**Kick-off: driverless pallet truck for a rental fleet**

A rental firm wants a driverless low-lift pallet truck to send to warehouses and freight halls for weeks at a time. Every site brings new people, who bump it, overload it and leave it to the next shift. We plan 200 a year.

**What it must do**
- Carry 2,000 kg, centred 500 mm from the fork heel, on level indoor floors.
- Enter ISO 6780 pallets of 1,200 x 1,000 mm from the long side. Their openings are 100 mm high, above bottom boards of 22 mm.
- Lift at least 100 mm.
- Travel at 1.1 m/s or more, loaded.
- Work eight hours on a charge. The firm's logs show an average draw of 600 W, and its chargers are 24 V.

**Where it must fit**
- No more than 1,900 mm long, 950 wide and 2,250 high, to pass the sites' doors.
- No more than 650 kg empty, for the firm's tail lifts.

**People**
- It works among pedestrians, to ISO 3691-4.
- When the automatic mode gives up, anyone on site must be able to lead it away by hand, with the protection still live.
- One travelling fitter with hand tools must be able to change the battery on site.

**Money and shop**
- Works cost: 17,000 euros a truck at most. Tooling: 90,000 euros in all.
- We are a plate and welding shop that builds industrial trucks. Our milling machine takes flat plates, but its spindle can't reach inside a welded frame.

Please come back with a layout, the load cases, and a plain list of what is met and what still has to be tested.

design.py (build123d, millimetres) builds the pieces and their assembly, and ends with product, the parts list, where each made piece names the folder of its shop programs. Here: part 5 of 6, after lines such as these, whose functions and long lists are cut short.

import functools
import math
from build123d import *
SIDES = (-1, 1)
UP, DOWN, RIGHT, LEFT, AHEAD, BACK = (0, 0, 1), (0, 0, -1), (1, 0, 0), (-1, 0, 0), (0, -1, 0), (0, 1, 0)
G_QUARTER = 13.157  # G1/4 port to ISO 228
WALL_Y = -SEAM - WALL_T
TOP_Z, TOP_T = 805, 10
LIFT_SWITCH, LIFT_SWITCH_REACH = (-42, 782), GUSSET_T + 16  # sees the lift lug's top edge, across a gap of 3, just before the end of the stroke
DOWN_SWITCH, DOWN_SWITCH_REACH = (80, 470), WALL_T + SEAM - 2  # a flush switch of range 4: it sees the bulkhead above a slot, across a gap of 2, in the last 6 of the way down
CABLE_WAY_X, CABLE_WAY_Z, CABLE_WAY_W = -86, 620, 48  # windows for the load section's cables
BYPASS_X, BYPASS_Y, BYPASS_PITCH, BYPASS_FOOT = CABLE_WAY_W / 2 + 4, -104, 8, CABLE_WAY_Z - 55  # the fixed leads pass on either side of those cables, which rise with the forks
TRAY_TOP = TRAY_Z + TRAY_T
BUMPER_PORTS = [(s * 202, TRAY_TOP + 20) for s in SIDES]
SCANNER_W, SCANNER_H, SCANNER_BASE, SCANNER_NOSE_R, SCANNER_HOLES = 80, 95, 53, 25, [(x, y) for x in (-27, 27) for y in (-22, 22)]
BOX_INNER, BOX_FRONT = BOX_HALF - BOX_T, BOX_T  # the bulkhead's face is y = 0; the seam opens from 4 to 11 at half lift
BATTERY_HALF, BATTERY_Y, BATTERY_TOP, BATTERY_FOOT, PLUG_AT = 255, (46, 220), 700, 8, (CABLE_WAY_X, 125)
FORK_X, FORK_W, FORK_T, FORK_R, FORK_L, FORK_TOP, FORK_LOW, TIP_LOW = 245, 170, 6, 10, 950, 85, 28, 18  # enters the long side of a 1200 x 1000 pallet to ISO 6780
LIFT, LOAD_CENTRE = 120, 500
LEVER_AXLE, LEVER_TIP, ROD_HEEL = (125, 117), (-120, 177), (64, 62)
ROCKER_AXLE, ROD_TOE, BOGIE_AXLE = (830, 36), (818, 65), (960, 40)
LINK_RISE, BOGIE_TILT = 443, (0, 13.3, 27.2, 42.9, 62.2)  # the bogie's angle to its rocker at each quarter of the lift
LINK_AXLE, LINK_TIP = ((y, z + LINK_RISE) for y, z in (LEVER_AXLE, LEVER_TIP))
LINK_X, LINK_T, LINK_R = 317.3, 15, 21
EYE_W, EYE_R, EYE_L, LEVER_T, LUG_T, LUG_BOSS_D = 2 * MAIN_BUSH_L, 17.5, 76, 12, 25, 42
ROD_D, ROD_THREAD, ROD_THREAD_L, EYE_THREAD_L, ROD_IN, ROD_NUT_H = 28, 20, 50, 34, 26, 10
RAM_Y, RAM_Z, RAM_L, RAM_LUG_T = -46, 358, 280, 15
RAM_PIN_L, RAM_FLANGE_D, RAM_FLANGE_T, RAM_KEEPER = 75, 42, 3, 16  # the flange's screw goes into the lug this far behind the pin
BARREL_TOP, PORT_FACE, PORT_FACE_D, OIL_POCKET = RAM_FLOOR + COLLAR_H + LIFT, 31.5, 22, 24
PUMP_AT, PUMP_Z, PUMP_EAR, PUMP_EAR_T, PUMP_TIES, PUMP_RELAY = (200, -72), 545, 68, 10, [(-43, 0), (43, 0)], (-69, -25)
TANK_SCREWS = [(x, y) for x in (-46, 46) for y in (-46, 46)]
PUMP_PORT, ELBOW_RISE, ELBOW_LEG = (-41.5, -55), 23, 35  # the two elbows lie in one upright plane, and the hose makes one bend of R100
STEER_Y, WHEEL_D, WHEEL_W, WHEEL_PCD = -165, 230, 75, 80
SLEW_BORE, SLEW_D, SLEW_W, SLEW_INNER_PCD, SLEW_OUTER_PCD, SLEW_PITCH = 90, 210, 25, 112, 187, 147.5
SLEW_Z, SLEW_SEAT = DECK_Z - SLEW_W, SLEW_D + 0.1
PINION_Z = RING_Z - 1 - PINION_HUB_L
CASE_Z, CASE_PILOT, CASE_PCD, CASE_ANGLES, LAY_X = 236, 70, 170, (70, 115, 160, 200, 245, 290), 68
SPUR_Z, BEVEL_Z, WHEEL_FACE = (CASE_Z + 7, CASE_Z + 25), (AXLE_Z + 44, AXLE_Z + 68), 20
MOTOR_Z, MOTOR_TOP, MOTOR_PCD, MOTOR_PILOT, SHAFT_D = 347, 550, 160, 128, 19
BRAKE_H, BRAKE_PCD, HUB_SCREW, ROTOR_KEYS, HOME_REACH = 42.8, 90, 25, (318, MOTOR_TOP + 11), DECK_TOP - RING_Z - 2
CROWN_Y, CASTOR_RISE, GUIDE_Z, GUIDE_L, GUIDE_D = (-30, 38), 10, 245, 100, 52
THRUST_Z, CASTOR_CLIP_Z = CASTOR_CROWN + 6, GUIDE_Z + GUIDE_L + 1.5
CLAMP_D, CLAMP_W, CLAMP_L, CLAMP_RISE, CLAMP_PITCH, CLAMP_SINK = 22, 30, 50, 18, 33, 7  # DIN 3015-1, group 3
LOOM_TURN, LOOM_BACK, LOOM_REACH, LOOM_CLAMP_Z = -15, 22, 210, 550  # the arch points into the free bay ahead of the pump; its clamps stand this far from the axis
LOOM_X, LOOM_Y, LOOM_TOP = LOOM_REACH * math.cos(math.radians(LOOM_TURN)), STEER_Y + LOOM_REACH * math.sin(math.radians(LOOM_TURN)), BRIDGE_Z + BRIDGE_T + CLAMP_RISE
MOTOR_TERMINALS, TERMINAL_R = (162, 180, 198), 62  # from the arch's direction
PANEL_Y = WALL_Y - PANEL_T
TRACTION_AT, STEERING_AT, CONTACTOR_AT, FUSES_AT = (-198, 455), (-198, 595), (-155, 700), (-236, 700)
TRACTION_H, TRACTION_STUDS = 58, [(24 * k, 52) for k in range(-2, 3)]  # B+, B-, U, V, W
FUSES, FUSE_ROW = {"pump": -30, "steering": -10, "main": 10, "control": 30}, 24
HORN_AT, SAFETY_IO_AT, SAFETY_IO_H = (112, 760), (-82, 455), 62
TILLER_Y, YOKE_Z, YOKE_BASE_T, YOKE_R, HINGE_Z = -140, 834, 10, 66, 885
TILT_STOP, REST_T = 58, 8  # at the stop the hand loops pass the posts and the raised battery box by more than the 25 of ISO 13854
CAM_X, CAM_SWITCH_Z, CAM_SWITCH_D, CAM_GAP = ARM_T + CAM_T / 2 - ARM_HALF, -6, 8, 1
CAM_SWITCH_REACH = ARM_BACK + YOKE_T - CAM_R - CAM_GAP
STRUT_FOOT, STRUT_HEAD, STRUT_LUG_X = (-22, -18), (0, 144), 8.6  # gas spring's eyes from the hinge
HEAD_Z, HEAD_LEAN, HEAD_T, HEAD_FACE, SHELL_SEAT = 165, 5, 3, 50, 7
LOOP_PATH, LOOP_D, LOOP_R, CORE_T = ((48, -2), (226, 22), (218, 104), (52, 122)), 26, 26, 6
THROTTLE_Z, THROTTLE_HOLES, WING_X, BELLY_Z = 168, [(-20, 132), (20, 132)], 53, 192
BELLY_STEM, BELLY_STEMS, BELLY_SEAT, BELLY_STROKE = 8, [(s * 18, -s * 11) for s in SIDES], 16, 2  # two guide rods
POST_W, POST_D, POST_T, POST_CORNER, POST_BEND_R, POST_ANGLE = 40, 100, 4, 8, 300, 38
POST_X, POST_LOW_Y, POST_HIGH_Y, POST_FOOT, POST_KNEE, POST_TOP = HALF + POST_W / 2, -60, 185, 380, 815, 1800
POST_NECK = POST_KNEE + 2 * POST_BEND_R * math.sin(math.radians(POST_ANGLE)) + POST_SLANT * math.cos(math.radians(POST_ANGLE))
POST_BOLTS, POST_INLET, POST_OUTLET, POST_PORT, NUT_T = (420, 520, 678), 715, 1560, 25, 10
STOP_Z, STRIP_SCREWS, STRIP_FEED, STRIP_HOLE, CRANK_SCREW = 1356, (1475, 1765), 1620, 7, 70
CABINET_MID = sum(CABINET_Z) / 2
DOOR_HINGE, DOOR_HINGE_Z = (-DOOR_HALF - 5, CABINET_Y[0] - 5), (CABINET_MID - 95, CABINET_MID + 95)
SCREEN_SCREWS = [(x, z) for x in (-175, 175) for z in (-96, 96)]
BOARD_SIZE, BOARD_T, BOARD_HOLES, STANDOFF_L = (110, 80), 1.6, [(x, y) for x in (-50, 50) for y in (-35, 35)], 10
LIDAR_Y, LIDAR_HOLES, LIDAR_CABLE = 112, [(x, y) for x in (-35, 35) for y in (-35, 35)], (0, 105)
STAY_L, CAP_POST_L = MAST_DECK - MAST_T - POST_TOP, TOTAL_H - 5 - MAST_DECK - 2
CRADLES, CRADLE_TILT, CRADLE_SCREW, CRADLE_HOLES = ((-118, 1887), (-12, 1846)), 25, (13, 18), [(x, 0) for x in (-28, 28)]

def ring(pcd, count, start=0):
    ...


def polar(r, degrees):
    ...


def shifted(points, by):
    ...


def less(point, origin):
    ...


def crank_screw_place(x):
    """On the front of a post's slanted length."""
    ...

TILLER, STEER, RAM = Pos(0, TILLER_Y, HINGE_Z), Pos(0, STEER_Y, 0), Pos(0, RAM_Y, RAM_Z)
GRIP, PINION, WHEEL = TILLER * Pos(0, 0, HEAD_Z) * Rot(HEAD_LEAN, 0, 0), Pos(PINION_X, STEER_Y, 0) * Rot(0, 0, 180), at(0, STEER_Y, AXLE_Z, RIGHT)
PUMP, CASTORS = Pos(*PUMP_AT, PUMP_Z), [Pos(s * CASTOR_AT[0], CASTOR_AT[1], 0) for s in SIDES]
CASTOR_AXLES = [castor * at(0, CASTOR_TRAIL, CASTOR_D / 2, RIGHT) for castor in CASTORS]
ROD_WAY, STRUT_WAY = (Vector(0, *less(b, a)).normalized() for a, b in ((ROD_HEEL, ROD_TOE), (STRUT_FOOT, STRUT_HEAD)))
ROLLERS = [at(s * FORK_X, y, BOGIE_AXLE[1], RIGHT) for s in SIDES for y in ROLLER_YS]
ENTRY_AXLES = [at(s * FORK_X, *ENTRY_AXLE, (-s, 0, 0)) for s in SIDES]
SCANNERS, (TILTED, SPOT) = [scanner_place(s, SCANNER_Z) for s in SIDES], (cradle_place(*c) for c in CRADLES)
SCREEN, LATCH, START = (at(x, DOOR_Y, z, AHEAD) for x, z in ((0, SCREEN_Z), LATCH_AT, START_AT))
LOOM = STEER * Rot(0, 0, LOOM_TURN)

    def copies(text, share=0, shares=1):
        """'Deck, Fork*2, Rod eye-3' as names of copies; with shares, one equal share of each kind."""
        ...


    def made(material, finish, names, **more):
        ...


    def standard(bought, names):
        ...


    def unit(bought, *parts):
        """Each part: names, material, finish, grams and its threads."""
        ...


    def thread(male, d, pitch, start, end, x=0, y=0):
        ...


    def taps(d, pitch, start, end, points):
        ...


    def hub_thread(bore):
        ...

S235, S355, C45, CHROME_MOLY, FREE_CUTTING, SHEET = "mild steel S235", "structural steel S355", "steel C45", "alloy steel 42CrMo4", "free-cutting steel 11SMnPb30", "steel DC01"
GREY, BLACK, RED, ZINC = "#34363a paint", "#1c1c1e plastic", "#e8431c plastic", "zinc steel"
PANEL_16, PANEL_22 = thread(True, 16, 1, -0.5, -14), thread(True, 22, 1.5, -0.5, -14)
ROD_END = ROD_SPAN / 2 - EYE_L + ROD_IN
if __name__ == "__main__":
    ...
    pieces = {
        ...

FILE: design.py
        **made(C45, "blackened steel", "Push rod", threads=[thread(True, ROD_THREAD, 2.5, s * ROD_END, s * (ROD_END - ROD_THREAD_L + 5)) for s in SIDES]),
        **made(C45, "blackened steel", "Rod eye, Toe eye", threads=[{"male": False, "d": ROD_THREAD, "pitch": 2.5, "from": [EYE_L, 0, 0], "to": [EYE_L - EYE_THREAD_L, 0, 0]}]),  # the toe eye's is left-hand
        **made(CHROME_MOLY, "ground steel", "Lever shaft, Clevis pin, Bogie pin, Cylinder pin, Rocker shaft, Toe pin"),  # from quenched and tempered bar
        **made(C45, "blackened steel", "Roller axle, Entry axle"), **made("acetal (POM)", BLACK, "Entry roller"),
        **made(C45, "chrome", "Plunger"),
        **made(CHROME_MOLY, "blackened steel", "Ring gear, Steering pinion"),
        **made(FREE_CUTTING, ZINC, "Tiller pin, Castor axle, Spring seat, Tiller housing, Bearing spacer"),
        **made(FREE_CUTTING, "blackened steel", "Head stay", threads=[thread(False, 6, 1, STAY_L, STAY_L - 14)]),
        **made(FREE_CUTTING, "blackened steel", "Cap post", threads=[thread(True, 6, 1, -2, -16)]),
        **made("spring steel", "black paint", "Castor spring"),
        **made("aluminium 6061-T6", "aluminium", "Motor adapter, Controller panel"),
        **made("aluminium 5052-H32", "aluminium", "Cabinet panel"),
        **made("ABS", RED, "Front cover, Belly pad"), **made("ABS", BLACK, "Cowl, Nose"),
        **made("PA6-GF30", BLACK, "Front shell, Rear shell"), **made("PA6-GF30", RED, "Throttle wing"), **made("PA12", RED, "Stop collar"),
        **made("FR4", "green plastic", "IO board"),

        # Screws, set screws and the cylinder's gland get medium thread lock; screws next to ABS or polycarbonate have a nylon patch instead.
        **standard("ISO4762 M3x6", "Board screw"), **standard("ISO4762 M4x12", "Belly screw"), **standard("ISO4762 M4x16", "Wing screw"), **standard("ISO4762 M4x20", "Encoder screw"),
        **standard("ISO4762 M5x12", "Cradle screw, Lidar screw, Cylinder pin screw"), **standard("ISO4762 M5x16", "Shell screw"), **standard("ISO4762 M5x55", "Brake screw"), **standard("ISO4762 M5x90", "Bridge screw"),
        **standard("ISO4762 M6x12", "Controller screw, Tank screw"), **standard("ISO4762 M6x14", "Tab screw"), **standard("ISO4762 M6x16", "Cabinet panel screw, Loom stay screw"), **standard("ISO4762 M6x20", "Steering motor screw"), **standard("ISO4762 M6x35", "Loom clamp screw"),
        **standard("ISO4762 M6x150", "Pump motor bolt"), **standard("ISO4762 M8x12", "Horn screw"), **standard("ISO4762 M8x16", "Controller panel screw, Cabinet bolt, Battery bolt, Bumper bolt"), **standard("ISO4762 M8x20", "Motor screw"),
        **standard("ISO4762 M8x30", "Bearing screw, Ring gear screw, Adapter screw"),
        **standard("ISO4762 M10x20", "Pump bolt, Pinion screw"), **standard("ISO4762 M10x25", "Post bolt"),
        **standard("ISO4762 M10x50", "Gearbox bolt"), **standard("ISO4762 M12x30", "Wheel bolt"), **standard("ISO4762 M12x40", "Steering stop screw"),
        **standard("ISO7380 M4x6", "Screen screw"), **standard("ISO7380 M4x8", "Module screw, Cradle side screw"), **standard("ISO7380 M4x10", "Strip screw, Latch screw, Safety module screw"),
        **standard("ISO7380 M4x12", "Collar screw, Accelerator screw"), **standard("ISO7380 M5x8", "Bracket screw, Head foot screw"), **standard("ISO7380 M6x10", "Cover screw, Stay screw, Lid screw, Crank screw"),
        **standard("ISO7380 M6x8", "Shell side screw"), **standard("ISO7380 M6x12", "Cowl screw"), **standard("ISO7380 M6x16", "Cover side screw"), **standard("ISO7380 M6x25", "Nose screw"),
        **standard("ISO10642 M5x12", "Scanner screw"), **standard("ISO10642 M6x16", "Cap screw, Hatch screw"), **standard("ISO10642 M6x20", "Housing screw"), **standard("ISO10642 M8x20", "Bumper top screw"),
        **standard("ISO4026 M3x4", "Hub set screw"), **standard("ISO4026 M5x8", "Pin set screw"), **standard("ISO4026 M5x10", "Axle set screw, Shaft set screw, Toe set screw"), **standard("ISO4026 M8x16", "Heel set screw"), **standard("ISO4035 M20", "Rod nut"), **standard("ISO7040 M12", "Castor nut"),
        **standard("ISO7089 M12", "Castor washer"), **standard("INSERT M5x8", "Shell insert"), **standard("CLINCH M4", "Latch nut"), **standard("DIN6799 7", "Strut clip"), **standard("ORING 63.6x2.5", "Gland O-ring"),
        **standard("BEARING 6204", "Roller bearing outer ring, Roller bearing inner ring"), **standard("BEARING 6205", "Tiller bearing outer ring, Tiller bearing inner ring"),
        **unit("thin nut M20 left-hand, hexagon 30, 10 thick", ("Toe nut", "steel", ZINC, 36, thread(False, ROD_THREAD, 2.5, 0, ROD_NUT_H))),
        **unit("large washer ISO 7094 M10, 11 x 34 x 3", ("Pinion washer", "steel", ZINC, 19)),
        **unit("shim ring 20 x 28 x 2, steel, DIN 988", ("Roller shim", "steel", "steel", 4.7)),
        **unit("shim ring 20 x 28 x 1, steel, DIN 988", ("Bogie shim", "steel", "steel", 2.4)),
        **unit("shim ring 30 x 42 x 2, steel, DIN 988", ("Tube shim", "steel", "steel", 10.6)),
        **unit("shaft circlip DIN 471 16 x 1, groove 15.2 x 1.1", ("Tiller circlip, Entry circlip", "spring steel", "blackened steel", 0.7)),
        **unit("shaft circlip DIN 471 20 x 1.2, groove 19 x 1.3", ("Stud circlip, Bogie circlip", "spring steel", "blackened steel", 1.3)),
        **unit("shaft circlip DIN 471 25 x 1.2, groove 23.9 x 1.3", ("Castor circlip, Spindle circlip, Clevis circlip", "spring steel", "blackened steel", 1.9)),
        **unit("shaft circlip DIN 471 30 x 1.5, groove 28.6 x 1.6", ("Lever shaft circlip", "spring steel", "blackened steel", 3.3)),
        **unit("dry plain bush 16 x 18 x 10", ("Yoke bush", "steel, bronze and PTFE", "steel", 4)),
        **unit("dry plain bush 20 x 23 x 15", ("Link bush", "steel, bronze and PTFE", "steel", 11)),
        **unit("dry plain bush 20 x 23 x 10", ("Bogie bush", "steel, bronze and PTFE", "steel", 7.5)),
        **unit("dry plain bush 20 x 23 x 30", ("Cylinder bush", "steel, bronze and PTFE", "steel", 23)),
        **unit("dry plain bush 25 x 28 x 25", ("Eye bush, Rocker bush", "steel, bronze and PTFE", "steel", 24)),
        **unit("dry plain bush 45 x 50 x 40", ("Guide bush", "steel, bronze and PTFE", "steel", 113)),
        **unit("flanged composite bush 25 x 28 x 21.5, flange 35", ("Castor bush, Lug bush", "steel, bronze and PTFE", "steel", 24)),
        **unit("flanged composite bush 30 x 34 x 26, flange 42", ("Tube bush", "steel, bronze and PTFE", "steel", 47)),
        **unit("axial ball bearing 30 x 47 x 11, as 51106", ("Thrust bearing shaft washer", "bearing steel 100Cr6", "ground steel", 43), ("Thrust bearing housing washer", "bearing steel 100Cr6", "ground steel", 26)),
        **unit("feather key 6 x 6 x 20 to DIN 6885", ("Rotor key", C45, "steel", 5.3)), **unit("feather key 8 x 7 x 32 to DIN 6885", ("Pinion key", C45, "steel", 13)),
        **unit("clevis pin 8 x 28 with groove 7", ("Strut foot pin", "steel", ZINC, 12)), **unit("clevis pin 8 x 65 with groove 7", ("Strut head pin", "steel", ZINC, 27)),
        **unit("compression limiter 6.2 x 8 x 3", ("Cover sleeve", "steel", ZINC, 0.5)), **unit("compression limiter 6.2 x 8 x 14", ("Nose sleeve", "steel", ZINC, 2.2)),
        **unit("snap-in cable bush for a 25 hole, 12 long", ("Inlet bush", "PA6", BLACK, 1.6)), **unit("snap-in cable bush for a 25 hole, 7 long", ("Outlet bush, Head bush", "PA6", BLACK, 1.1)),
        **unit("snap-in cable bush for a 25 hole, 8 long", ("Floor bush", "PA6", BLACK, 1.2)), **unit("snap-in cable bush for a 16 hole, 20 long", ("Deck bush", "PA6", BLACK, 1.3)),
        **unit("snap-in cable bush for a 10 hole, 6 long", ("Fork bush", "PA6", BLACK, 0.3)), **unit("snap-in cable bush for a 16 hole, 12 long", ("Brace bush", "PA6", BLACK, 0.9)),
        **unit("snap-in cable bush for a 10 hole, 8 long", ("Yoke cable bush", "PA6", BLACK, 0.4)), **unit("snap-in cable bush for a 16 hole, 16 long", ("Bumper bush", "PA6", BLACK, 1.1)),
        **unit("snap-in blanking plug for a 35 hole, 8 long", ("Access plug", "PA6", "#34363a plastic", 3)),
        **unit("aluminium round spacer M4 x 10, plain, outside 8", ("Encoder spacer", "aluminium", "aluminium", 1)),
        **unit("steel round spacer M5 x 30, plain, outside 10", ("Bridge spacer", "steel", ZINC, 13)),
        **unit("half body of a cable and hose clamp DIN 3015-1, group 3, smooth bore 22, for two M6 screws", ("Loom clamp half", "PA6", "black plastic", 14)),
        **unit("board pillar M3 x 10 with stud 6, brass", ("Standoff", "brass", "brass", 2.2, thread(True, 3, 0.5, -0.75, -6), thread(False, 3, 0.5, STANDOFF_L, 3))),
        **unit("thin panel nut M16x1, hexagon 19, 2.5 thick, brass", ("Tiller button nut, Post stop nut, Cabinet button nut, Aerial nut", "brass", "brass", 2.4, thread(False, 16, 1, 0, 2.5))),
        **unit("thin panel nut M18x1, hexagon 24, 4 thick, brass", ("Socket nut", "brass", "brass", 8, thread(False, 18, 1, 0, 4))),
        **unit("thin panel nut M22x1.5, hexagon 27, 3 thick, brass", ("Cowl nut, Beacon nut", "brass", "brass", 6, thread(False, 22, 1.5, 0, 3))),
        **unit("tube end plug for tube 100 x 40 x 4", ("Post plug", "HDPE", BLACK, 20)),
        **unit("hydraulic rod seal 45 x 55 x 7, polyurethane u-cup, 400 bar", ("Rod seal", "TPU", "blue rubber", 5.3)),
        **unit("hydraulic rod wiper 45 x 53 x 4, 7 over the lip", ("Wiper", "rubber NBR", "black rubber", 3.1)),
        **unit("hydraulic adapter G1/4 with bonded seal and 90 degree swivel hose end, for hose DN6, 225 bar", ("Pump hose fitting", "steel", ZINC, 70, thread(True, G_QUARTER, 1.337, 0, -11))),
        **unit("hydraulic adapter G1/4 with bonded seal and 45 degree swivel hose end, for hose DN6, 225 bar", ("Cylinder hose fitting", "steel", ZINC, 70, thread(True, G_QUARTER, 1.337, 0, -11))),
        **unit("weld-on lift-off hinge, barrel 10 x 40", ("Hinge pin half", S235, GREY, 14), ("Hinge cap half", S235, GREY, 9)),
        **unit("quarter-turn lever latch 22 mm with cam", ("Latch body", "zinc", BLACK, 150), ("Latch handle", "zinc", "chrome", 70)),
        **unit("gas spring with eyes 8/18, stroke 50, length 170, 350 N", ("Gas spring tube", S235, "black paint", 80), ("Gas spring rod", "steel C35", "chrome", 42)),
        **unit("castor wheel 100 x 40, polyurethane on cast iron, ball bearings of bore 15, 300 kg", ("Castor wheel", "cast iron", "grey paint", 745), ("Castor tyre", "polyurethane", "#7a2a18 plastic", 124), ("Castor wheel bearings", "bearing steel", "steel", 112)),
        **unit("polyurethane load roller 80 x 70, seats 47, 700 kg", ("Load roller", "steel", "steel", 650), ("Load roller tyre", "polyurethane", "#7a2a18 plastic", 180)),
        **unit("polyurethane drive wheel 230 x 75, 5 holes on 80, 1200 kg", ("Drive wheel", "cast iron", "black paint", 4300), ("Drive tyre", "polyurethane", "#7a2a18 plastic", 1150)),

        **unit("bolted crossed roller bearing 90 x 210 x 25, static 76.8 kN", ("Steering bearing outer ring", "bearing steel", "ground steel", 3041),
               ("Steering bearing inner ring", "bearing steel", "ground steel", 1859, *taps(8, 1.25, 0, SLEW_W, ring(SLEW_INNER_PCD, 12, 15)))),
        **unit("helical bevel wheel gearbox 30:1, 300 N m driving and 450 N m braking, wheel load 12 kN, oil filled", ("Gearbox case", "ductile iron", "black paint", 13500), ("Gearbox input", "steel", "steel", 500), ("Gearbox lay shaft", "steel", "steel", 1600),
               ("Gearbox output", "steel", "steel", 3100, *taps(12, 1.75, WHEEL_FACE, 41.5, ring(WHEEL_PCD, 5)))),
        **unit("AC traction motor 24 V 1.5 kW, 3200 rpm, 4.5 N m rated, 12 N m peak, with temperature sensor", ("Traction motor stator", "aluminium and iron", "aluminium", 10500, *taps(5, 0.8, MOTOR_TOP, MOTOR_TOP - 14, ring(BRAKE_PCD, 3, 90))),
               ("Traction motor rotor", "steel", "steel", 5500)),
        **unit("spring-applied brake 12 N m, 24 V, bore 19, 103 x 42.8", ("Brake body", S235, ZINC, 1356), ("Brake disc", "steel hub, aluminium disc with linings", "black linings", 144)),
        **unit("hollow-shaft incremental safety encoder 58 mm with two outputs, bore 10, 1024 lines, 24 V", ("Traction encoder", "aluminium", "aluminium", 190), ("Traction encoder hub", "steel", "steel", 50, hub_thread(10))),
        **unit("hollow-shaft absolute encoder 50 mm, bore 20, CANopen, 24 V", ("Tiller encoder", "aluminium", "black paint", 110), ("Tiller encoder hub", "steel", "steel", 45, hub_thread(20))),
        **unit("servo gearmotor 24 V 400 W with absolute encoder and planetary gearbox, 51 N m and 60 rpm at its shaft", ("Steering motor", "aluminium and steel", "black paint", 3600),
               ("Steering motor shaft", "steel", "steel", 750, thread(False, 10, 1.5, PINION_Z + 0.5, PINION_Z + 22.5))),
        **unit("hydraulic power unit 24 V 1.2 kW with start relay, gear pump 3.3 l/min, relief 165 bar, check valve, lowering valve with flow control, 1.4 l tank",
               ("Pump block", "aluminium", "aluminium", 2600, {"male": False, "d": G_QUARTER, "pitch": 1.337, "from": [*PUMP_PORT, 0], "to": [PUMP_PORT[0], PUMP_PORT[1] + 14, 0]}, *taps(6, 1, 25, 11, PUMP_TIES), *taps(6, 1, -25, -14, TANK_SCREWS)), ("Pump motor", "steel", "black paint", 5600), ("Oil tank", "steel", "black paint", 950)),
        **unit("lithium iron phosphate battery 24 V 280 Ah with management board, protection, thermistors and charging socket", ("Battery", "steel", "black paint", 133000)),
        **unit("battery plug 2 poles 320 A with CAN contacts and pull handle", ("Battery plug", "PC", "red plastic", 280)),
        **unit("AC traction controller 24 V 250 A, CANopen, with safe torque off and horn output", ("Traction controller", "aluminium", BLACK, 1700)),
        **unit("steering servo controller 24 V 60 A, CANopen, with safe torque off and safe angle", ("Steering controller", "aluminium", BLACK, 650)),
        **unit("line contactor 24 V 400 A with mirror contact", ("Contactor", "PA6-GF30", BLACK, 800)),
        **unit("fuse block with two bus bars and fuses 250 A, 150 A, 40 A and 15 A", ("Fuse block", "PA6-GF30", BLACK, 280)),
        **unit("disc horn 24 V 2 A", ("Horn", "steel", "black paint", 180)),
        **unit("fanless navigation computer 24 V 45 W", ("Navigation computer", "aluminium", "black paint", 1600)),
        **unit("Ethernet switch with wireless client and power over Ethernet, 24 V 6 W", ("Wireless switch", "aluminium", "blue paint", 380)),
        **unit("configurable safety controller PL e with scanner field switching, contact strip evaluation and Ethernet, 24 V 6 W", ("Safety controller", "PA6", "yellow plastic", 560)),
        **unit("remote safety I/O module PL e with speed monitor and two-pole outputs of 2 A, 24 V 4 W", ("Safety module", "PA6", "yellow plastic", 280)),
        **unit("isolated DC converter 24 V to 24 V 200 W", ("DC converter", "aluminium", "aluminium", 420)),
        **unit("touch screen 15 inch 24 V 15 W", ("Touch screen", "aluminium", "black paint", 2600, *taps(4, 0.7, 0, 7, SCREEN_SCREWS)), ("Screen glass", "glass", "#dfe4ea plastic", 280)),
        **unit("safety laser scanner 270 degrees, 80 x 80 x 95, PL d, with switched fields, 24 V 6 W", ("Safety scanner", "aluminium", "black paint", 400, *taps(5, 0.8, 0, 9, SCANNER_HOLES)),
               ("Safety scanner window", "PC", "#141416 plastic", 100)),  # of the size of a Hokuyo UAM-05LP, which scans 67 above its foot
        **unit("navigation lidar 360 degrees, 24 V 12 W", ("Navigation lidar", "aluminium", "black paint", 720, *taps(5, 0.8, 0, 12, LIDAR_HOLES)), ("Navigation lidar window", "PC", "#b3140f plastic", 200)),
        **unit("3D obstacle lidar 24 V 8 W", ("Obstacle lidar", "aluminium", "black paint", 420, *taps(5, 0.8, 0, 10, CRADLE_HOLES)), ("Obstacle lidar window", "PC", "#141416 plastic", 200)),
        **unit("warning spot lamp LED 24 V 6 W", ("Spot lamp", "aluminium", "black paint", 220, *taps(5, 0.8, 0, 10, CRADLE_HOLES)), ("Spot lamp lens", "PC", "#3a4250 plastic", 20)),
        **unit("signal beacon LED 24 V 3 W", ("Beacon", "PC", BLACK, 110, PANEL_22), ("Beacon lens", "PC", "#f2f0d8 plastic", 50), ("Beacon sounder", "PC", "#d8d8d8 plastic", 30)),
        **unit("indicator light strip LED 24 V 4 W", ("Light strip", "PC", "#f0e6d0 plastic", 60)),
        **unit("wireless aerial 2.4 and 5 GHz, panel mount", ("Aerial", "PC", BLACK, 45, PANEL_16)),
        **unit("safety contact strip 31 x 14 for a plate edge of 8, two wires with end resistor, self-adhesive", ("Contact strip", "rubber EPDM", "black rubber", 330)),
        **unit("photoelectric sensor M18x1 with lock nut, 24 V", ("Fork tip sensor, Pallet sensor", "brass", "nickel", 55, thread(True, 18, 1, 0, -FORK_T))),
        **unit("inductive proximity switch M12x1 x 45 with lock nut, non-flush, range 8, 24 V", ("Lift limit switch", "brass", "nickel", 28, thread(True, 12, 1, 0, -LIFT_SWITCH_REACH))),
        **unit("inductive proximity switch M12x1 x 40 with lock nut, flush, range 4, 24 V", ("Forks-down switch", "brass", "nickel", 25, thread(True, 12, 1, 0, -DOWN_SWITCH_REACH))),
        **unit("inductive proximity switch M8x1 x 30 with lock nut, flush, range 2, 24 V", ("Tiller switch", "brass", "nickel", 10, thread(True, CAM_SWITCH_D, 1, 0, -CAM_SWITCH_REACH))),
        **unit("inductive proximity switch M12x1 x 75 with lock nut, flush, range 4, 24 V", ("Steering home switch", "brass", "nickel", 45, thread(True, 12, 1, 0, -HOME_REACH))),
        **unit("emergency stop button for a 22 mm hole, head 40, 2 NC contacts", ("Stop switch", "PA6", BLACK, 42, PANEL_22), ("Stop button", "PA6", "red plastic", 14)),
        **unit("emergency stop button for a 16 mm hole, head 30, 2 NC contacts", ("Post stop switch", "PA6", BLACK, 14, PANEL_16), ("Post stop button", "PA6", "red plastic", 7)),
        **unit("key switch 22 mm with positions off, hand and automatic, 24 V 15 A and two mode contacts", ("Key switch", "PA6", BLACK, 60, PANEL_22)),
        **unit("sealed push button for a 16 mm hole, 24 V 3 A", ("Tiller button, Cabinet button", "stainless steel 304", "steel", 14, PANEL_16)),
        **unit("service socket M18, 8 pins, CAN, with cap", ("Service socket", "brass", "nickel", 40, thread(True, 18, 1, -0.5, -14))),
        **unit("tiller accelerator with centring spring, Hall sensor and belly switch, 24 V, CANopen",
               ("Accelerator", "PA6-GF30", BLACK, 140, *[{"male": False, "d": 4, "pitch": 0.7, "from": [x, CORE_T / 2, z], "to": [x, CORE_T / 2 + 8, z]} for x, z in THROTTLE_HOLES]),
               ("Accelerator shaft", "steel", "steel", 100, *[thread(False, 4, 0.7, s * (WING_X + 25), s * (WING_X + 11)) for s in SIDES]), ("Belly switch plunger", "stainless steel 303", "steel", 75, *taps(4, 0.7, BELLY_SEAT - 4, BELLY_SEAT - 15, BELLY_STEMS))),
    }

    HANDS = list(enumerate(("left", "right")))
    ROLLS = list(enumerate(f"{hand} {end} roller" for _, hand in HANDS for end in ("front", "rear")))
    LOAD_FRAME = "Battery box, Bulkhead, Battery floor, Lift lug*2, Heel plate*2, Fork*2, Fork doubler*4, Fork nose*2, Fork tip*2, Fork brace*2, Fork tie, Link stud*2"
    bodies = {
        "frame": [],
        "levers": copies("Torque tube, Lever plate*4, Tube bush*2") + copies("Clevis pin*4, Clevis circlip*4"),
        "load frame": copies(LOAD_FRAME + ", Stud circlip-3, Stud circlip-4, Battery lid, Lid screw*2, Battery hatch, Hatch screw*6, Entry axle*2, Entry circlip*2, Battery, Battery plug, Battery bolt*4, Floor bush, Fork bush*2, Brace bush*2, Fork tip sensor*2, Pallet sensor, Lever shaft, Lever shaft circlip*2, Tube shim*2, "
                             "Heel set screw*2, Rocker shaft*2, Shaft set screw*4, Cylinder pin-2, Cylinder pin screw-2"),
        **{f"{hand} link": copies("Upper link*2, Link bush*4", k, 2) for k, hand in HANDS},
        **{f"{hand} rod": copies("Push rod*2, Rod eye*2, Toe eye*2, Eye bush*8, Rod nut*2, Toe nut*2", k, 2) for k, hand in HANDS},
        **{f"{hand} rocker": copies("Rocker*2, Rocker bush*4, Toe pin*2, Toe set screw*4, Bogie shim*4, Bogie pin*2, Bogie circlip*2", k, 2) for k, hand in HANDS},
        **{f"{hand} entry roller": copies("Entry roller*2", k, 2) for k, hand in HANDS},
        **{f"{hand} bogie": copies("Bogie plate*4, Bogie bush*4, Roller axle*4, Axle set screw*8, Roller bearing inner ring*8, Roller shim*8", k, 2) for k, hand in HANDS},
        **{name: copies("Load roller*4, Load roller tyre*4, Roller bearing outer ring*8", k, 4) for k, name in ROLLS},
        "cylinder": copies("Cylinder base, Cylinder barrel, Cylinder gland, Gland O-ring, Guide bush, Rod seal, Wiper, Cylinder bush-1, Cylinder hose fitting"),
        "plunger": copies("Plunger, Cylinder bush-2"),
        "drive unit": copies("Steering bearing inner ring, Ring gear, Ring gear screw*6, Gearbox case, Gearbox bolt*6, Motor adapter, Adapter screw*6, Traction motor stator, Motor screw*4, Brake body, Traction encoder, Brake screw, "
                             "Bridge spacer*2, Loom bridge, Bridge screw*2, Loom clamp half*2, Loom clamp screw*2"),
        "drive wheel": copies("Gearbox output, Drive wheel, Drive tyre, Wheel bolt*5"),
        "lay shaft": copies("Gearbox lay shaft"),
        "traction rotor": copies("Traction motor rotor, Gearbox input, Rotor key*2, Brake disc, Traction encoder hub, Hub set screw-1"),
        "pinion": copies("Steering motor shaft, Pinion key, Steering pinion, Pinion washer, Pinion screw"),
        **{f"{hand} castor": copies("Castor spindle*2, Castor crown*2, Castor cheek*4, Castor circlip*2, Thrust bearing shaft washer*2, Castor axle*2, Castor washer*2, Castor nut*2, Castor wheel bearings*2", k, 2) for k, hand in HANDS},
        **{f"{hand} spring seat": copies("Thrust bearing housing washer*2, Spring seat*2", k, 2) for k, hand in HANDS},
        **{f"{hand} castor wheel": copies("Castor wheel*2, Castor tyre*2", k, 2) for k, hand in HANDS},
        "yoke": copies("Tiller spindle, Spindle circlip, Bearing spacer, Tiller bearing inner ring*2, Tiller encoder hub, Hub set screw-2, Yoke base, Yoke cheek*2, Yoke back, Strut lug*2, Arm rest*2, Yoke bush*2, Yoke cable bush, Tiller switch, Strut foot pin, Strut clip-1"),
        "tiller": copies("Tiller arm, Tiller cam, Tiller pin, Pin set screw, Tiller circlip, Strut head pin, Strut clip-2, Head core, Front shell, Rear shell, Shell insert*6, Shell screw*6, Tiller button*3, Tiller button nut*3, "
                         "Accelerator, Accelerator screw*2"),
        "belly switch": copies("Belly switch plunger, Belly pad, Belly screw*2"),
        "strut rod": copies("Gas spring rod"), "strut tube": copies("Gas spring tube"),
        "throttle": copies("Accelerator shaft, Throttle wing*2, Wing screw*2"),
        "door": copies("Door, Hinge cap half*2, Touch screen, Screen glass, Screen screw*4, Latch body, Latch nut*2, Latch screw*2, Cabinet button-1, Cabinet button nut-1"),
        "latch": copies("Latch handle"),
    }

    def joined(how, *pairs):
        """Each pair 'a + b' joins copies in equal shares: Fork*2 + Fork doubler*4 gives each fork two doublers."""
        joins = []
        for few, many in (sorted(map(copies, pair.split(" + ")), key=len) for pair in pairs):
            joins += [[few[k * len(few) // len(many)], name, how] for k, name in enumerate(many)]
        return joins

    joins = joined(
        # No seam comes within 45 of the deck's milled seat, which is bolted to the jig meanwhile; the cylinder's lugs are welded to the wall, and stand on the deck
        "weld", "Chassis shell + Frame wall, Deck, Long link stud*2", "Frame wall + Deck, Top plate, Lever lug*2, Cylinder lug*2, Top gusset*2", "Deck + Lever lug*2, Castor guide*2",
        "Lever lug*2 + Lug boss*2", "Top plate + Top gusset*2, Tiller stop*2", "Bumper tray + Bumper rail, Bumper back, Bumper post*4, Scanner shoe*2",
        "Battery box + Bulkhead, Battery floor, Heel plate*2, Fork*2, Fork brace*2, Fork tie, Link stud*2", "Bulkhead + Battery floor, Lift lug*2, Fork brace*2", "Battery floor + Lift lug*2, Fork brace*2",
        "Fork*2 + Fork doubler*4", "Fork*2 + Fork nose*2", "Fork*2 + Fork tip*2", "Fork nose*2 + Fork tip*2", "Fork*2 + Fork brace*2", "Fork tie + Fork brace*2",
        "Torque tube + Lever plate*4", "Cylinder base + Cylinder barrel", "Castor crown*2 + Castor spindle*2", "Castor crown*2 + Castor cheek*4",
        "Yoke base + Tiller spindle, Yoke cheek*2, Yoke back, Strut lug*2, Arm rest*2", "Yoke back + Yoke cheek*2", "Yoke cheek*2 + Arm rest*2", "Tiller arm + Head core, Tiller cam",
        "Left post, Right post + Nut bar*2", "Left post, Right post + Nut plate*2",
        "Cabinet wrap + Cabinet side*2, Cabinet front, Panel boss*4", "Cabinet front + Cabinet side*2, Hinge pin half*2", "Door + Hinge cap half*2", "Head deck + Head cheek*2",
    ) + joined(
        "press", "Load roller*4 + Roller bearing outer ring*8", "Tiller housing + Tiller bearing outer ring*2",
        # Wrapped bushes come some 0.07 over their seats, and are drawn size on size
        "Lug boss*2 + Lug bush*4", "Torque tube + Tube bush*2", "Upper link*2 + Link bush*4", "Rod eye-1, Toe eye-1, Rod eye-2, Toe eye-2 + Eye bush*8", "Rocker*2 + Rocker bush*4", "Bogie plate*4 + Bogie bush*4",
        "Cylinder base, Plunger + Cylinder bush*2", "Cylinder gland + Guide bush", "Castor guide*2 + Castor bush*4", "Yoke cheek*2 + Yoke bush*2",
        # The tight seat only keeps a pin from turning: its head and circlip keep it in
        "Lever plate-1 + Clevis pin-1, Clevis pin-3", "Lever plate-4 + Clevis pin-2, Clevis pin-4", "Rocker*2 + Bogie pin*2", "Fork nose*2 + Entry axle*2",
        "Rear shell + Shell insert*6",  # knurled, and set in hot
        "Door + Latch nut*2",  # clinched into the sheet
        "Left post, Right post + Post plug*4",  # they hold by ribs, which aren't drawn
        "Battery + Battery plug",  # it holds by the detent of its contacts
        # Cable bushes and plugs snap in by barbs, which aren't drawn
        "Chassis shell + Inlet bush*2, Access plug*2", "Cabinet side*2 + Outlet bush*2", "Head foot + Head bush", "Battery floor + Floor bush", "Fork*2 + Fork bush*2", "Bumper back + Bumper bush*2", "Yoke back + Yoke cable bush",
        "Fork brace*2 + Brace bush*2", "Deck + Deck bush",
    ) + joined(
        "snap", "Long link stud*2, Link stud*2 + Stud circlip*4", "Clevis pin*4 + Clevis circlip*4", "Entry axle*2 + Entry circlip*2", "Bogie pin*2 + Bogie circlip*2", "Lever shaft + Lever shaft circlip*2",
        "Castor spindle*2 + Castor circlip*2", "Tiller spindle + Spindle circlip", "Tiller pin + Tiller circlip", "Cylinder gland + Rod seal",
    ) + joined("glue", "Bumper top + Contact strip")

    def joint(name, on, moves, place, axis=RIGHT, kind="hinge", **more):
        return {"name": name, "type": kind, "on": on, "moves": moves, "at": list(place), "axis": list(axis), **more}

    def point(place, x=0, y=0, z=0):
        return [round(v, 2) for v in (place * Pos(x, y, z)).position]

    X = [s * FORK_X for s in SIDES]
    joints = [
        joint("steering", "frame", "drive unit", point(STEER, z=SLEW_Z), UP, range=[-90, 90]),
        joint("steering pinion", "frame", "pinion", point(PINION, z=SLEW_Z), UP),
        joint("traction", "drive unit", "drive wheel", point(WHEEL)),
        joint("lay shaft", "drive unit", "lay shaft", point(STEER, LAY_X, z=CASE_Z), UP),
        joint("traction rotor", "drive unit", "traction rotor", point(STEER, z=MOTOR_Z), UP),
        joint("cylinder", "frame", "cylinder", point(RAM)),
        joint("lift", "cylinder", "plunger", point(RAM, z=BARREL_TOP), UP, "slide", range=[0, LIFT]),
        joint("levers", "frame", "levers", (0, *LEVER_TIP)),
        joint("lever axle", "levers", "load frame", (0, *LEVER_AXLE)),
        *[joint(f"{hand} link", "frame", f"{hand} link", (SIDES[k] * LINK_X, *LINK_TIP)) for k, hand in HANDS],
        *[joint(f"{hand} rod", "levers", f"{hand} rod", (X[k], *ROD_HEEL)) for k, hand in HANDS],
        *[joint(f"{hand} rocker", "load frame", f"{hand} rocker", (X[k], *ROCKER_AXLE)) for k, hand in HANDS],
        *[joint(f"{hand} bogie", f"{hand} rocker", f"{hand} bogie", (X[k], *BOGIE_AXLE), range=[0, BOGIE_TILT[-1]], after={"lift": LIFT}, holds_by="load")
          for k, hand in HANDS],  # the floor keeps it level while its rocker swings
        *[joint(name, f"{HANDS[k // 2][1]} bogie", name, point(ROLLERS[k])) for k, name in ROLLS],
        *[joint(f"{hand} entry roller", "load frame", f"{hand} entry roller", point(ENTRY_AXLES[k])) for k, hand in HANDS],
        *[joint(f"{hand} castor", "frame", f"{hand} castor", point(CASTORS[k], z=GUIDE_Z), UP, "turn-slide", range=[0, CASTOR_RISE]) for k, hand in HANDS],
        *[joint(f"{hand} spring seat", f"{hand} castor", f"{hand} spring seat", point(CASTORS[k], z=THRUST_Z), UP) for k, hand in HANDS],
        *[joint(f"{hand} castor wheel", f"{hand} castor", f"{hand} castor wheel", point(CASTOR_AXLES[k])) for k, hand in HANDS],
        joint("tiller turn", "frame", "yoke", (0, TILLER_Y, TOP_Z), UP, range=[-90, 90], holds_by="hand"),
        joint("tiller tilt", "yoke", "tiller", point(TILLER), range=[0, TILT_STOP], holds_by="hand"),  # let go, the gas spring stands it up against the yoke's back
        joint("strut foot", "yoke", "strut rod", point(TILLER, 0, *STRUT_FOOT)),
        joint("strut", "strut rod", "strut tube", point(TILLER, 0, *STRUT_HEAD), STRUT_WAY, "slide"),
        joint("throttle", "tiller", "throttle", point(GRIP, z=THROTTLE_Z), range=[-25, 25], holds_by="hand"),  # its centring spring and stops, and the belly switch's spring, are inside the accelerator
        joint("belly switch", "tiller", "belly switch", point(GRIP, z=BELLY_Z), (0, math.sin(math.radians(HEAD_LEAN)), -math.cos(math.radians(HEAD_LEAN))), "slide", range=[0, BELLY_STROKE], holds_by="hand"),
        joint("door", "frame", "door", (*DOOR_HINGE, CABINET_MID), DOWN, range=[0, 166], after={"latch": 90}, holds_by="hand"),
        joint("latch", "door", "latch", point(LATCH), AHEAD, range=[0, 90], holds_by=copies("Latch handle, Latch body")),
    ]
    loops = [{"between": pair, "at": list(place), "axis": list(RIGHT)} for pair, place in (
        (["plunger", "load frame"], point(RAM, z=RAM_L)), (["strut tube", "tiller"], point(TILLER, 0, *STRUT_HEAD)),
        *[([f"{hand} link", "load frame"], (SIDES[k] * LINK_X, *LINK_AXLE)) for k, hand in HANDS], *[([f"{hand} rod", f"{hand} rocker"], (X[k], *ROD_TOE)) for k, hand in HANDS])]

    def put(text, way=None, travel=0, share=0, shares=1):
        return {"put": copies(text, share, shares), **({"from": [round(v, 4) for v in way], "travel": travel} if way else {})}

    def both(text, travel, outside=True):
        """The left share of the copies from the left and the right share from the right, or each from inside."""
        return [put(text, (s if outside else -s, 0, 0), travel, k, 2) for k, s in enumerate(SIDES)]

    def ends(name, pair, travel):
        """The two bushes of one pivot, each from its own side."""
        return [put(f"{name}-{2 * pair + k + 1}", (s, 0, 0), travel) for k, s in enumerate(SIDES)]

    def moved(text, *path):
        return {"put": copies(text), "path": [[round(v, 2) for v in move] for move in path]}

    def group(name, *steps):
        return {"group": name, "steps": list(steps)}

    def toward(place, x=0, y=0, z=1):
        return tuple(Vector(point(place, x * 1000, y * 1000, z * 1000)).sub(Vector(point(place))).normalized())

    FRONT_OF_HEAD, TOP_OF_HEAD, REAR_OF_HEAD, LINK_WAY = toward(GRIP, 0, -1, 0), toward(GRIP), toward(GRIP, 0, 1, 0), Vector(0, *less(LINK_TIP, LINK_AXLE))
    drive_frame = [
        put("Chassis shell"), put("Frame wall", BACK, 20), put("Deck", AHEAD, 340), put("Lever lug*2, Castor guide*2", DOWN, 340), *both("Lug boss*2", 40, False), put("Cylinder lug*2, Top gusset*2", AHEAD, 300),
        put("Top plate", UP, 30), put("Tiller stop*2", UP, 20), *both("Long link stud*2", 10, False),
        *[put(f"Lug bush-{k + 1}, Lug bush-{k + 3}", (s, 0, 0), 24) for k, s in enumerate(SIDES)], put("Castor bush-1, Castor bush-3", DOWN, 25), put("Castor bush-2, Castor bush-4", UP, 25),
        put("Steering stop*2", DOWN, 290), put("Steering stop screw*2", UP, 45), put("Deck bush", DOWN, 25), put("Service socket", LEFT, 40), put("Socket nut", RIGHT, 30), *both("Shell side screw*2", 15),
    ]
    gantry = [
        *[step for k, name in enumerate(("Left post", "Right post")) for step in (
            group(name.lower(), put(name), put("Nut bar*2", DOWN, 320, k, 2), put("Nut plate*2", UP, 320, k, 2), put(f"Post plug-{2 * k + 1}", DOWN, 20), put(f"Post plug-{2 * k + 2}", UP, 20)), put("@" + name.lower(), (SIDES[k], 0, 0), 30))],
        *both("Post bolt*6, Inlet bush*2", 30, False), put("Crank screw*2", toward(crank_screw_place(0)), 15),
        group("post stop", put("Stop collar"), put("Post stop switch, Post stop button", LEFT, 40), put("Post stop nut", RIGHT, 30)), put("@post stop", LEFT, 60),
        put("Collar screw-1", AHEAD, 15), put("Collar screw-2", BACK, 15), put("Light strip*2", AHEAD, 10), put("Strip screw*4", AHEAD, 15),
    ]

    controls = [
        group("panel", put("Controller panel"), put("Traction controller, Steering controller, Contactor, Fuse block", AHEAD, 20), put("Controller screw*10", AHEAD, 70)),
        moved("@panel", (0, -20, 0), (0, 0, 8), (0, -320, 0)), put("Controller panel screw*4", AHEAD, 20), put("Horn", AHEAD, 240), put("Horn screw", AHEAD, 15), put("Lift limit switch", RIGHT, 28),
        put("Safety module, Forks-down switch", AHEAD, 340), put("Safety module screw*2", AHEAD, 90),
        group("power unit", put("Pump block, Pump motor, Oil tank"), put("Pump motor bolt*2", UP, 155), put("Tank screw*4", DOWN, 180)), moved("@power unit", (0, -5, 0), (0, 0, 30), (0, -320, 0)), put("Pump bolt*2", AHEAD, 280), put("Pump hose fitting", AHEAD, 220),
        group("tiller bearing", put("Tiller housing"), put("Tiller bearing outer ring-1, Tiller bearing inner ring-1", DOWN, 20), put("Bearing spacer", UP, 60), put("Tiller bearing outer ring-2, Tiller bearing inner ring-2", UP, 20)),
        moved("@tiller bearing", (0, 0, -15), (0, -200, 0)), put("Housing screw*4", UP, 25),
    ]
    cylinder = [
        group("gland", put("Cylinder gland"), put("Rod seal", UP, 30), put("Wiper", UP, 15), put("Guide bush", DOWN, 80), put("Gland O-ring", DOWN, 30)),
        group("cylinder", put("Cylinder base"), put("Cylinder barrel", UP, 10), put("Cylinder bush-1", RIGHT, 45), put("Plunger", UP, 130), put("@gland", UP, 160), put("Cylinder bush-2", RIGHT, 45)),
        moved("@cylinder", (0, 0, 50), (0, 100, 0)), moved("Cylinder pin-1", (100, 0, 0), (0, 0, 45), (0, -55, 0), (20, -50, 0), (0, -230, 0)),
        moved("Cylinder pin screw-1", (70, 0, 0), (0, -340, 0)), moved("Cylinder hose fitting", (55, 0, 0), (0, -320, 0)),
    ]
    linkage = [
        *[group(name, put("Load roller*4, Load roller tyre*4", None, 0, k, 4), *[put(f"Roller bearing outer ring-{2 * k + t + 1}, Roller bearing inner ring-{2 * k + t + 1}", (s, 0, 0), 20) for t, s in enumerate(SIDES)],
                put("Roller axle*4", RIGHT, 90, k, 4), *[put(f"Roller shim-{2 * k + t + 1}", (s, 0, 0), 15) for t, s in enumerate(SIDES)]) for k, name in ROLLS],
        *[step for k, hand in HANDS for step in (
            group(f"{hand} bogie", put(f"Bogie plate-{2 * k + 1}"), put(f"@{hand} front roller, @{hand} rear roller", RIGHT, 20), put(f"Bogie plate-{2 * k + 2}", RIGHT, 20), put("Axle set screw*8", UP, 15, k, 2),
                  *ends("Bogie bush", k, 12)),
            *[group(f"{hand} {end} eye", put(f"{end} eye-{k + 1}"), *ends("Eye bush", 2 * k + t, 30)) for t, end in enumerate(("Rod", "Toe"))],
            group(f"{hand} rod", put("Push rod*2", None, 0, k, 2), *[put(name, ROD_WAY * s, 45) for s, end in zip(SIDES, ("Rod", "Toe")) for name in (f"{end} nut-{k + 1}", f"@{hand} {end} eye")]),
            group(f"{hand} rocker", put("Rocker*2", None, 0, k, 2), *ends("Rocker bush", k, 30), put(f"@{hand} rod", UP, 45), put("Toe pin*2", RIGHT, 115, k, 2), put("Toe set screw*4", BACK, 15, k, 2),
                  put(f"@{hand} bogie", BACK, 120), put("Bogie shim*4", UP, 40, k, 2), put("Bogie pin*2", (-SIDES[k], 0, 0), 135, k, 2), put("Bogie circlip*2", (SIDES[k], 0, 0), 10, k, 2)))],
        group("linkage", put("Torque tube"), put("Lever plate-2", LEFT, 110), put("Lever plate-3", RIGHT, 110), put("Lever plate-1", LEFT, 70), put("Lever plate-4", RIGHT, 70), *both("Tube bush*2", 30),
              put("@left rocker, @right rocker", DOWN, 45), put("Clevis pin-3", LEFT, 85), put("Clevis pin-4", RIGHT, 85), put("Clevis circlip-3", RIGHT, 10), put("Clevis circlip-4", LEFT, 10)),
    ]
    load_section = [
        *[group(f"{hand} fork", put("Fork*2", None, 0, k, 2), put("Fork doubler*4", DOWN, 60, k, 2), put("Fork nose*2", BACK, 30, k, 2), put("Fork tip*2", UP, 10, k, 2)) for k, hand in HANDS],
        group("load section", put("Battery box"), put("Battery floor, Heel plate*2", AHEAD, 230), *both("Link stud*2", 10, False), put("Fork brace*2", DOWN, 150), put("@left fork, @right fork", DOWN, 60),
              put("Fork tie", DOWN, 40), put("Bulkhead", AHEAD, 60), put("Lift lug*2", BACK, 120), *[moved(f"Brace bush-{k + 1}", (-s * 15, 0, 0), (0, 0, -40), (0, -80, 0)) for k, s in enumerate(SIDES)],
              moved("Pallet sensor", (0, -10, 0), (0, -240, 0)), moved("Fork tip sensor*2", (0, -10, 0), (0, 0, -70)), {**put("@linkage", AHEAD, 1100), "turn": {"at": [0, *LEVER_AXLE], "axis": list(LEFT), "angle": 0.5}},
              moved("Fork bush*2", (0, 0, 8), (0, -60, 0)), put("Tube shim*2", AHEAD, 160),
              put("Lever shaft", RIGHT, 690), *both("Lever shaft circlip*2", 10), put("Heel set screw*2", AHEAD, 120), *both("Rocker shaft*2", 175), put("Shaft set screw*4", AHEAD, 20),
              put("Entry roller*2", DOWN, 60), *both("Entry axle*2", 170), *both("Entry circlip*2", 10, False)),
        put("@load section", BACK, 200), *both("Clevis pin*2", 145), *both("Clevis circlip*2", 10, False), *both("Access plug*2", 12),
        moved("Cylinder pin-2", (-RAM_PIN_L - 1.5, 0, 0), (0, -68, 0), (-20, 0, 0), (0, -190, 0)), moved("Cylinder pin screw-2", (-40, 0, 0), (0, -270, 0)),
        *[step for k, hand in HANDS for step in (group(f"{hand} link", put("Upper link*2", None, 0, k, 2), put("Link bush*4", RIGHT, 20, k, 2)), moved(f"@{hand} link", (-SIDES[k] * 24, 0, 0), LINK_WAY * 1.3))],
        *[step for k, s in enumerate(SIDES) for step in (moved(f"Stud circlip-{k + 1}", (-s * 10, 0, 0), (0, -150, 0)), moved(f"Stud circlip-{k + 3}", (-s * 10, 0, 0), (0, 0, 270)))],
    ]
    drive = [
        put("Steering bearing outer ring, Steering bearing inner ring", DOWN, 300), put("Bearing screw*12", DOWN, 45), put("Ring gear", DOWN, 280), put("Ring gear screw*6", DOWN, 45),
        put("Motor adapter", UP, 40), put("Adapter screw*6", UP, 60),
        put("Gearbox case, Gearbox input, Gearbox lay shaft, Gearbox output", DOWN, 320), put("Gearbox bolt*6", DOWN, 55), put("Drive wheel, Drive tyre", LEFT, 30), moved("Wheel bolt*5", (-85, 0, 0), (0, 0, -160)),
        group("traction motor", put("Traction motor stator, Traction motor rotor"), put("Rotor key*2", RIGHT, 10), put("Brake body, Brake disc", UP, 65), put("Traction encoder, Traction encoder hub", UP, 35), put("Brake screw", UP, 60), put("Hub set screw-1", AHEAD, 10),
              put("Bridge spacer*2", UP, 30), put("Loom bridge", UP, 10), put("Bridge screw*2", UP, 95), put("Loom clamp half-1", UP, 10), put("Loom clamp half-2", UP, 10), put("Loom clamp screw*2", UP, 50)),
        moved("@traction motor", (0, 0, 50), (0, -220, 0)), moved("Motor screw*4", (0, 0, 305), (0, -200, 0)),
        *[step for k, hand in HANDS for step in (
            group(f"{hand} castor", put("Castor crown*2", None, 0, k, 2), put("Castor cheek*4", DOWN, 10, k, 2), put("Castor spindle*2", UP, 10, k, 2), put("Castor wheel*2, Castor tyre*2, Castor wheel bearings*2", DOWN, 80, k, 2), put("Castor axle*2", LEFT, 80, k, 2),
                  put("Castor washer*2", RIGHT, 22, k, 2), put("Castor nut*2", RIGHT, 20, k, 2), put("Thrust bearing shaft washer*2, Thrust bearing housing washer*2", UP, 240, k, 2), put("Spring seat*2", UP, 230, k, 2),
                  put("Castor spring*2", UP, 225, k, 2)), put(f"@{hand} castor", DOWN, 330))],
        put("Castor circlip*2", UP, 10),
    ]
    steering = [
        group("steering drive", put("Steering motor, Steering motor shaft"), put("Pinion key", LEFT, 10)), put("@steering drive", UP, 85), moved("Steering motor screw*4", (0, 0, 250), (0, -180, 0)),
        put("Steering pinion", DOWN, 40), put("Pinion washer", DOWN, 10), put("Pinion screw", DOWN, 25), put("Steering home switch", UP, 65),
        moved("Loom stay", (0, 0, 5), (-15, 0, 0), (0, -200, 0)), moved("Loom stay screw*2", (0, 0, 250), (0, -180, 0)), put("Loom clamp half-3", AHEAD, 150), put("Loom clamp half-4", AHEAD, 140), put("Loom clamp screw-3, Loom clamp screw-4", AHEAD, 160),
    ]
    tiller = [
        group("cowl", put("Cowl"), put("Stop switch, Stop button", UP, 50), put("Key switch", UP, 50), put("Cowl nut*2", DOWN, 50)), put("@cowl", UP, 100), put("Cover sleeve-3, Cover sleeve-4, Cover sleeve-5, Cover sleeve-6", UP, 10), put("Cowl screw*4", UP, 15),
        group("rear shell", put("Rear shell"), put("Shell insert*6", FRONT_OF_HEAD, 10), put("Tiller button*3", REAR_OF_HEAD, 30), put("Tiller button nut*3", FRONT_OF_HEAD, 25)),
        group("tiller", put("Tiller arm"), put("Tiller cam", AHEAD, 60), put("Head core", TOP_OF_HEAD, 30), put("Accelerator, Accelerator shaft, Belly switch plunger", REAR_OF_HEAD, 20), put("Accelerator screw*2", FRONT_OF_HEAD, 12),
              put("Gas spring tube, Gas spring rod", AHEAD, 60), put("Strut head pin", LEFT, 70), put("Strut clip-2", UP, 12), put("@rear shell", REAR_OF_HEAD, 60), put("Front shell", FRONT_OF_HEAD, 60),
              put("Shell screw*6", FRONT_OF_HEAD, 45), *both("Throttle wing*2", 30), *both("Wing screw*2", 50), put("Belly pad", TOP_OF_HEAD, 20), put("Belly screw*2", TOP_OF_HEAD, 35)),
        group("yoke", put("Tiller spindle"), put("Yoke base", UP, 10), put("Yoke cheek*2, Strut lug*2", UP, 10), put("Arm rest*2", AHEAD, 25), put("Yoke back", BACK, 10), *both("Yoke bush*2", 12), put("Tiller switch, Yoke cable bush", BACK, 12),
              put("@tiller", UP, 80), put("Tiller pin", LEFT, 90), put("Tiller circlip", RIGHT, 10), put("Pin set screw", AHEAD, 45), put("Strut foot pin", LEFT, 60), put("Strut clip-1", UP, 12)),
        put("@yoke", UP, 140), put("Spindle circlip", DOWN, 40), moved("Encoder spacer*2", (0, 0, -50), (0, -150, 0)), moved("Tiller encoder, Tiller encoder hub", (0, 0, -34), (0, -170, 0)), put("Hub set screw-2", AHEAD, 120), moved("Encoder screw*2", (0, 0, -45), (0, -150, 0)),
    ]
    cabinet = [
        group("cabinet panel", put("Cabinet panel"), put("Navigation computer, Wireless switch, Safety controller, DC converter, Standoff*4", AHEAD, 10), put("Module screw*10", AHEAD, 10), put("IO board", AHEAD, 10), put("Board screw*4", AHEAD, 10)),
        group("sensor head", put("Head deck"), put("Head cheek*2", DOWN, 10), put("Lidar shroud", UP, 10), put("Navigation lidar, Navigation lidar window", UP, 65), put("Lidar screw*4", DOWN, 15), put("Head stay*2", DOWN, 10), put("Cap post*2", UP, 20),
              put("Lidar cap", UP, 10), put("Cap screw*2", UP, 20),
              *[step for k, (name, parts, place) in enumerate((("obstacle lidar", "Obstacle lidar, Obstacle lidar window", TILTED), ("spot lamp", "Spot lamp, Spot lamp lens", SPOT))) for step in (
                  group(name, put("Sensor cradle*2", None, 0, k, 2), put(parts, toward(place), 10), put("Cradle screw*4", toward(place, z=-1), 15, k, 2)), put("@" + name, DOWN, 140))],
              put("Head foot", DOWN, 40), *both("Bracket screw*4, Cradle side screw*8", 10)),
        group("cabinet", put("Cabinet wrap"), put("Panel boss*4", AHEAD, 20), *both("Cabinet side*2", 10), put("Cabinet front", AHEAD, 10), put("Hinge pin half*2", AHEAD, 10),
              put("@sensor head", UP, 10), moved("Head foot screw*4, Stay screw*2, Head bush", (0, 0, -60), (0, -200, 0)), put("Beacon-1, Beacon lens-1, Beacon sounder", UP, 25), put("Beacon-2, Beacon lens-2", UP, 25), put("Aerial*2", UP, 20), moved("Beacon nut*2, Aerial nut*2", (0, 0, -60), (0, -190, 0)),
              put("Cabinet button-2", LEFT, 30), put("Cabinet button-3", RIGHT, 30), *[moved(f"Cabinet button nut-{k + 2}", (-s * 70, 0, 0), (0, -90, 0)) for k, s in enumerate(SIDES)]),
        put("@cabinet", AHEAD, 130), *[moved(", ".join(copies("Cabinet bolt*8, Outlet bush*2", k, 2)), (-s * 70, 0, 0), (0, 0, 5), (0, -200, 0)) for k, s in enumerate(SIDES)], put("@cabinet panel", AHEAD, 220), put("Cabinet panel screw*4", AHEAD, 20),
        group("door", put("Door"), put("Hinge cap half*2", LEFT, 10), put("Touch screen, Screen glass", AHEAD, 45), put("Screen screw*4", BACK, 10), put("Cabinet button-1", AHEAD, 30), put("Latch nut*2, Cabinet button nut-1", BACK, 25)),
        moved("@door", (0, 0, 16), (0, -60, 0)), {**put("Latch body, Latch handle", AHEAD, 30), "turn": {"at": point(LATCH), "axis": list(AHEAD), "angle": 90}}, put("Latch screw*2", AHEAD, 15),
    ]
    finish = [
        moved("Floor bush", (0, 0, 15), (0, 60, 0), (0, 0, 620)), put("Battery", BACK, 200), moved("Battery bolt*4", (0, 0, 30), (0, 200, 0)), put("Battery hatch", BACK, 10), put("Hatch screw*6", BACK, 20),
        put("Battery plug", UP, 130), put("Battery lid", UP, 10), put("Lid screw*2", UP, 15),
        group("bumper", put("Bumper tray"), put("Bumper rail, Bumper back, Bumper post*4", UP, 10), put("Scanner shoe*2", DOWN, 20), *[put("Safety scanner*2, Safety scanner window*2", UP, 100, k, 2) for k in (0, 1)], put("Scanner screw*8", DOWN, 15)),
        put("@bumper", AHEAD, 120), put("Bumper bolt*4", AHEAD, 25), moved("Bumper bush*2", (0, -16.5, 0), (0, 0, 80)),
        group("bumper top", put("Bumper top"), put("Contact strip", UP, 20)), put("@bumper top", UP, 10), put("Bumper top screw*4", UP, 25),
        moved("Cover tab*2", (0, 0, -80), (0, -140, 0)), moved("Tab screw*4", (0, 0, -130), (0, -120, 0)), put("Front cover", AHEAD, 220), put("Cover sleeve*2", AHEAD, 40), put("Cover screw*2", AHEAD, 40), *both("Cover side screw*2", 20), put("Nose", AHEAD, 120), put("Nose sleeve*2", UP, 30), put("Nose screw*2", UP, 30),
    ]

    def lead(d, finish, *runs):
        """Each run is a body and the corners that the cable is tied along on it; from one run to the next it hangs free."""
        through = []
        for body, *corners in runs:
            corners = [Vector(*c) for c in corners]
            ways = [(b - a).normalized() for a, b in zip(corners, corners[1:])]
            marks = [(corners[0], ways[0])]
            for corner, come, go in zip(corners[1:], ways, ways[1:]):
                reach = 3.3 * d * math.tan(math.radians(come.get_angle(go)) / 2)
                marks += [(corner - come * reach, come), (corner + go * reach, go)]
            through += [[body, [round(v, 1) for v in place], [round(v, 3) for v in way]] for place, way in (*marks, (corners[-1], ways[-1]))]
        return {"d": d, "finish": finish, "through": through}

    def stud(place, spot, high, out):
        """A terminal on the controller panel, and the corner in front of it."""
        x, z = shifted([spot], place)[0]
        return (x, PANEL_Y - high, z), (x, PANEL_Y - high - out, z)

    def fuse(name, row, out):
        """row: -1 the stud on the bus bar, 1 the fused one."""
        return stud(FUSES_AT, (FUSES[name], FUSE_ROW * row), 36, out)

    def traction_pin(k):
        return stud(TRACTION_AT, (8 * (k % 7) - 24, -48 + 8 * (k // 7)), TRACTION_H + 8, 24)[::-1]

    def steering_pin(k, out=30, row=0):
        return stud(STEERING_AT, (-42 + 12 * k + 24 * (k > 2), 4 * row), 50, out)

    def down_the_lane(k):
        """Beside the panel down to pin k of the traction controller."""
        end = traction_pin(k)
        return (-112 + 5 * (k % 4), end[0][1], 540), (-112 + 5 * (k % 4), *end[0][1:]), *end

    def past_the_loops(s, k, top, foot=BYPASS_FOOT):
        """Place k beside the wall's window, down past the way in which the load section's leads rise. s: -1 inside their loops, along the panel's edge; 1 on the cylinder's side."""
        x, y = CABLE_WAY_X + s * BYPASS_X, BYPASS_Y + BYPASS_PITCH * k
        return (x, y, top), (x, y, foot)

    def safety_pin(k, row):
        """The corner in front of a socket of the safety module, and the socket."""
        x, y, z = SAFETY_IO_AT[0] + 7 * k - 14, WALL_Y - SAFETY_IO_H - 8, SAFETY_IO_AT[1] + 30 * row
        return (x, y - 26 + 6 * row, z), (x, y, z)

    def down_to_safety(k, row):
        end = safety_pin(k, row)
        return (*end[0][:2], 540), *end

    def in_loom(r, degrees, on_motor, lane, level, *onward):
        """The two runs of a lead that lies at this place in the loom's section: from its corners on the motor through the steered clip; and through the fixed clip, down to its level, and along its lane across the motor's front."""
        side, up = polar(r, degrees)
        x, y, _ = point(LOOM, LOOM_REACH + up, side)
        steered = [point(LOOM, *corner) for corner in (*on_motor, (on_motor[-1][0], side, LOOM_TOP + up), (CLAMP_W / 2 - LOOM_BACK, side, LOOM_TOP + up))]
        return ("drive unit", *steered), ("frame", (x, y, LOOM_CLAMP_Z + CLAMP_W / 2), (x, y, level), (110, lane, level), *onward)

    def phase_lead(k):
        (stud_top, corner), x, lane = PHASES[k], -200 + 14 * k, -268 + 10 * k
        onward = (x, lane, corner[2]), (x, -133, corner[2]), corner, stud_top
        return lead(9, MOTOR_WIRE, *in_loom(6.5, 180 - 90 * k, [(*polar(TERMINAL_R, MOTOR_TERMINALS[2 - k]), MOTOR_TOP + 18)], lane, corner[2], *onward))

    def from_battery(dx, z):
        """From the plug over the battery's edge, down behind the bulkhead and out through its window."""
        x, slot = CABLE_WAY_X + dx, (BOX_FRONT + BATTERY_Y[0]) / 2
        return "load frame", (x, PLUG_AT[1] - 17, BATTERY_TOP + 20), (x, slot, BATTERY_TOP + 20), (x, slot, z), (x, -100, z)

    def up_the_post(s, dy, dz):
        x, lean = s * (POST_X + 2), POST_BEND_R * math.tan(math.radians(POST_ANGLE / 2))
        past_the_stop = [(10 - POST_X, POST_HIGH_Y + 2 * dy, STOP_Z)] * (s < 0)
        return ((s * 296, POST_LOW_Y + dy, POST_INLET + dz), (x, POST_LOW_Y + dy, POST_INLET + dz), (x, POST_LOW_Y + 2 * dy, POST_KNEE + lean), (x, POST_HIGH_Y + 2 * dy, POST_NECK - lean), *past_the_stop, *out_of_post(s, dy, dz))

    def out_of_post(s, dy, dz):
        return (s * (POST_X + 2), POST_HIGH_Y + dy, POST_OUTLET + dz), (s * 295, POST_HIGH_Y + dy, POST_OUTLET + dz)

    def from_bumper(s, dx):
        x = s * (BUMPER_PORTS[1][0] + dx)
        return (x, -315, TRAY_TOP + 20), (x, -315, 220), (x, -288, 300), (x, -284, 375), (s * 296, -150, 400), (s * 296, -100, 660)
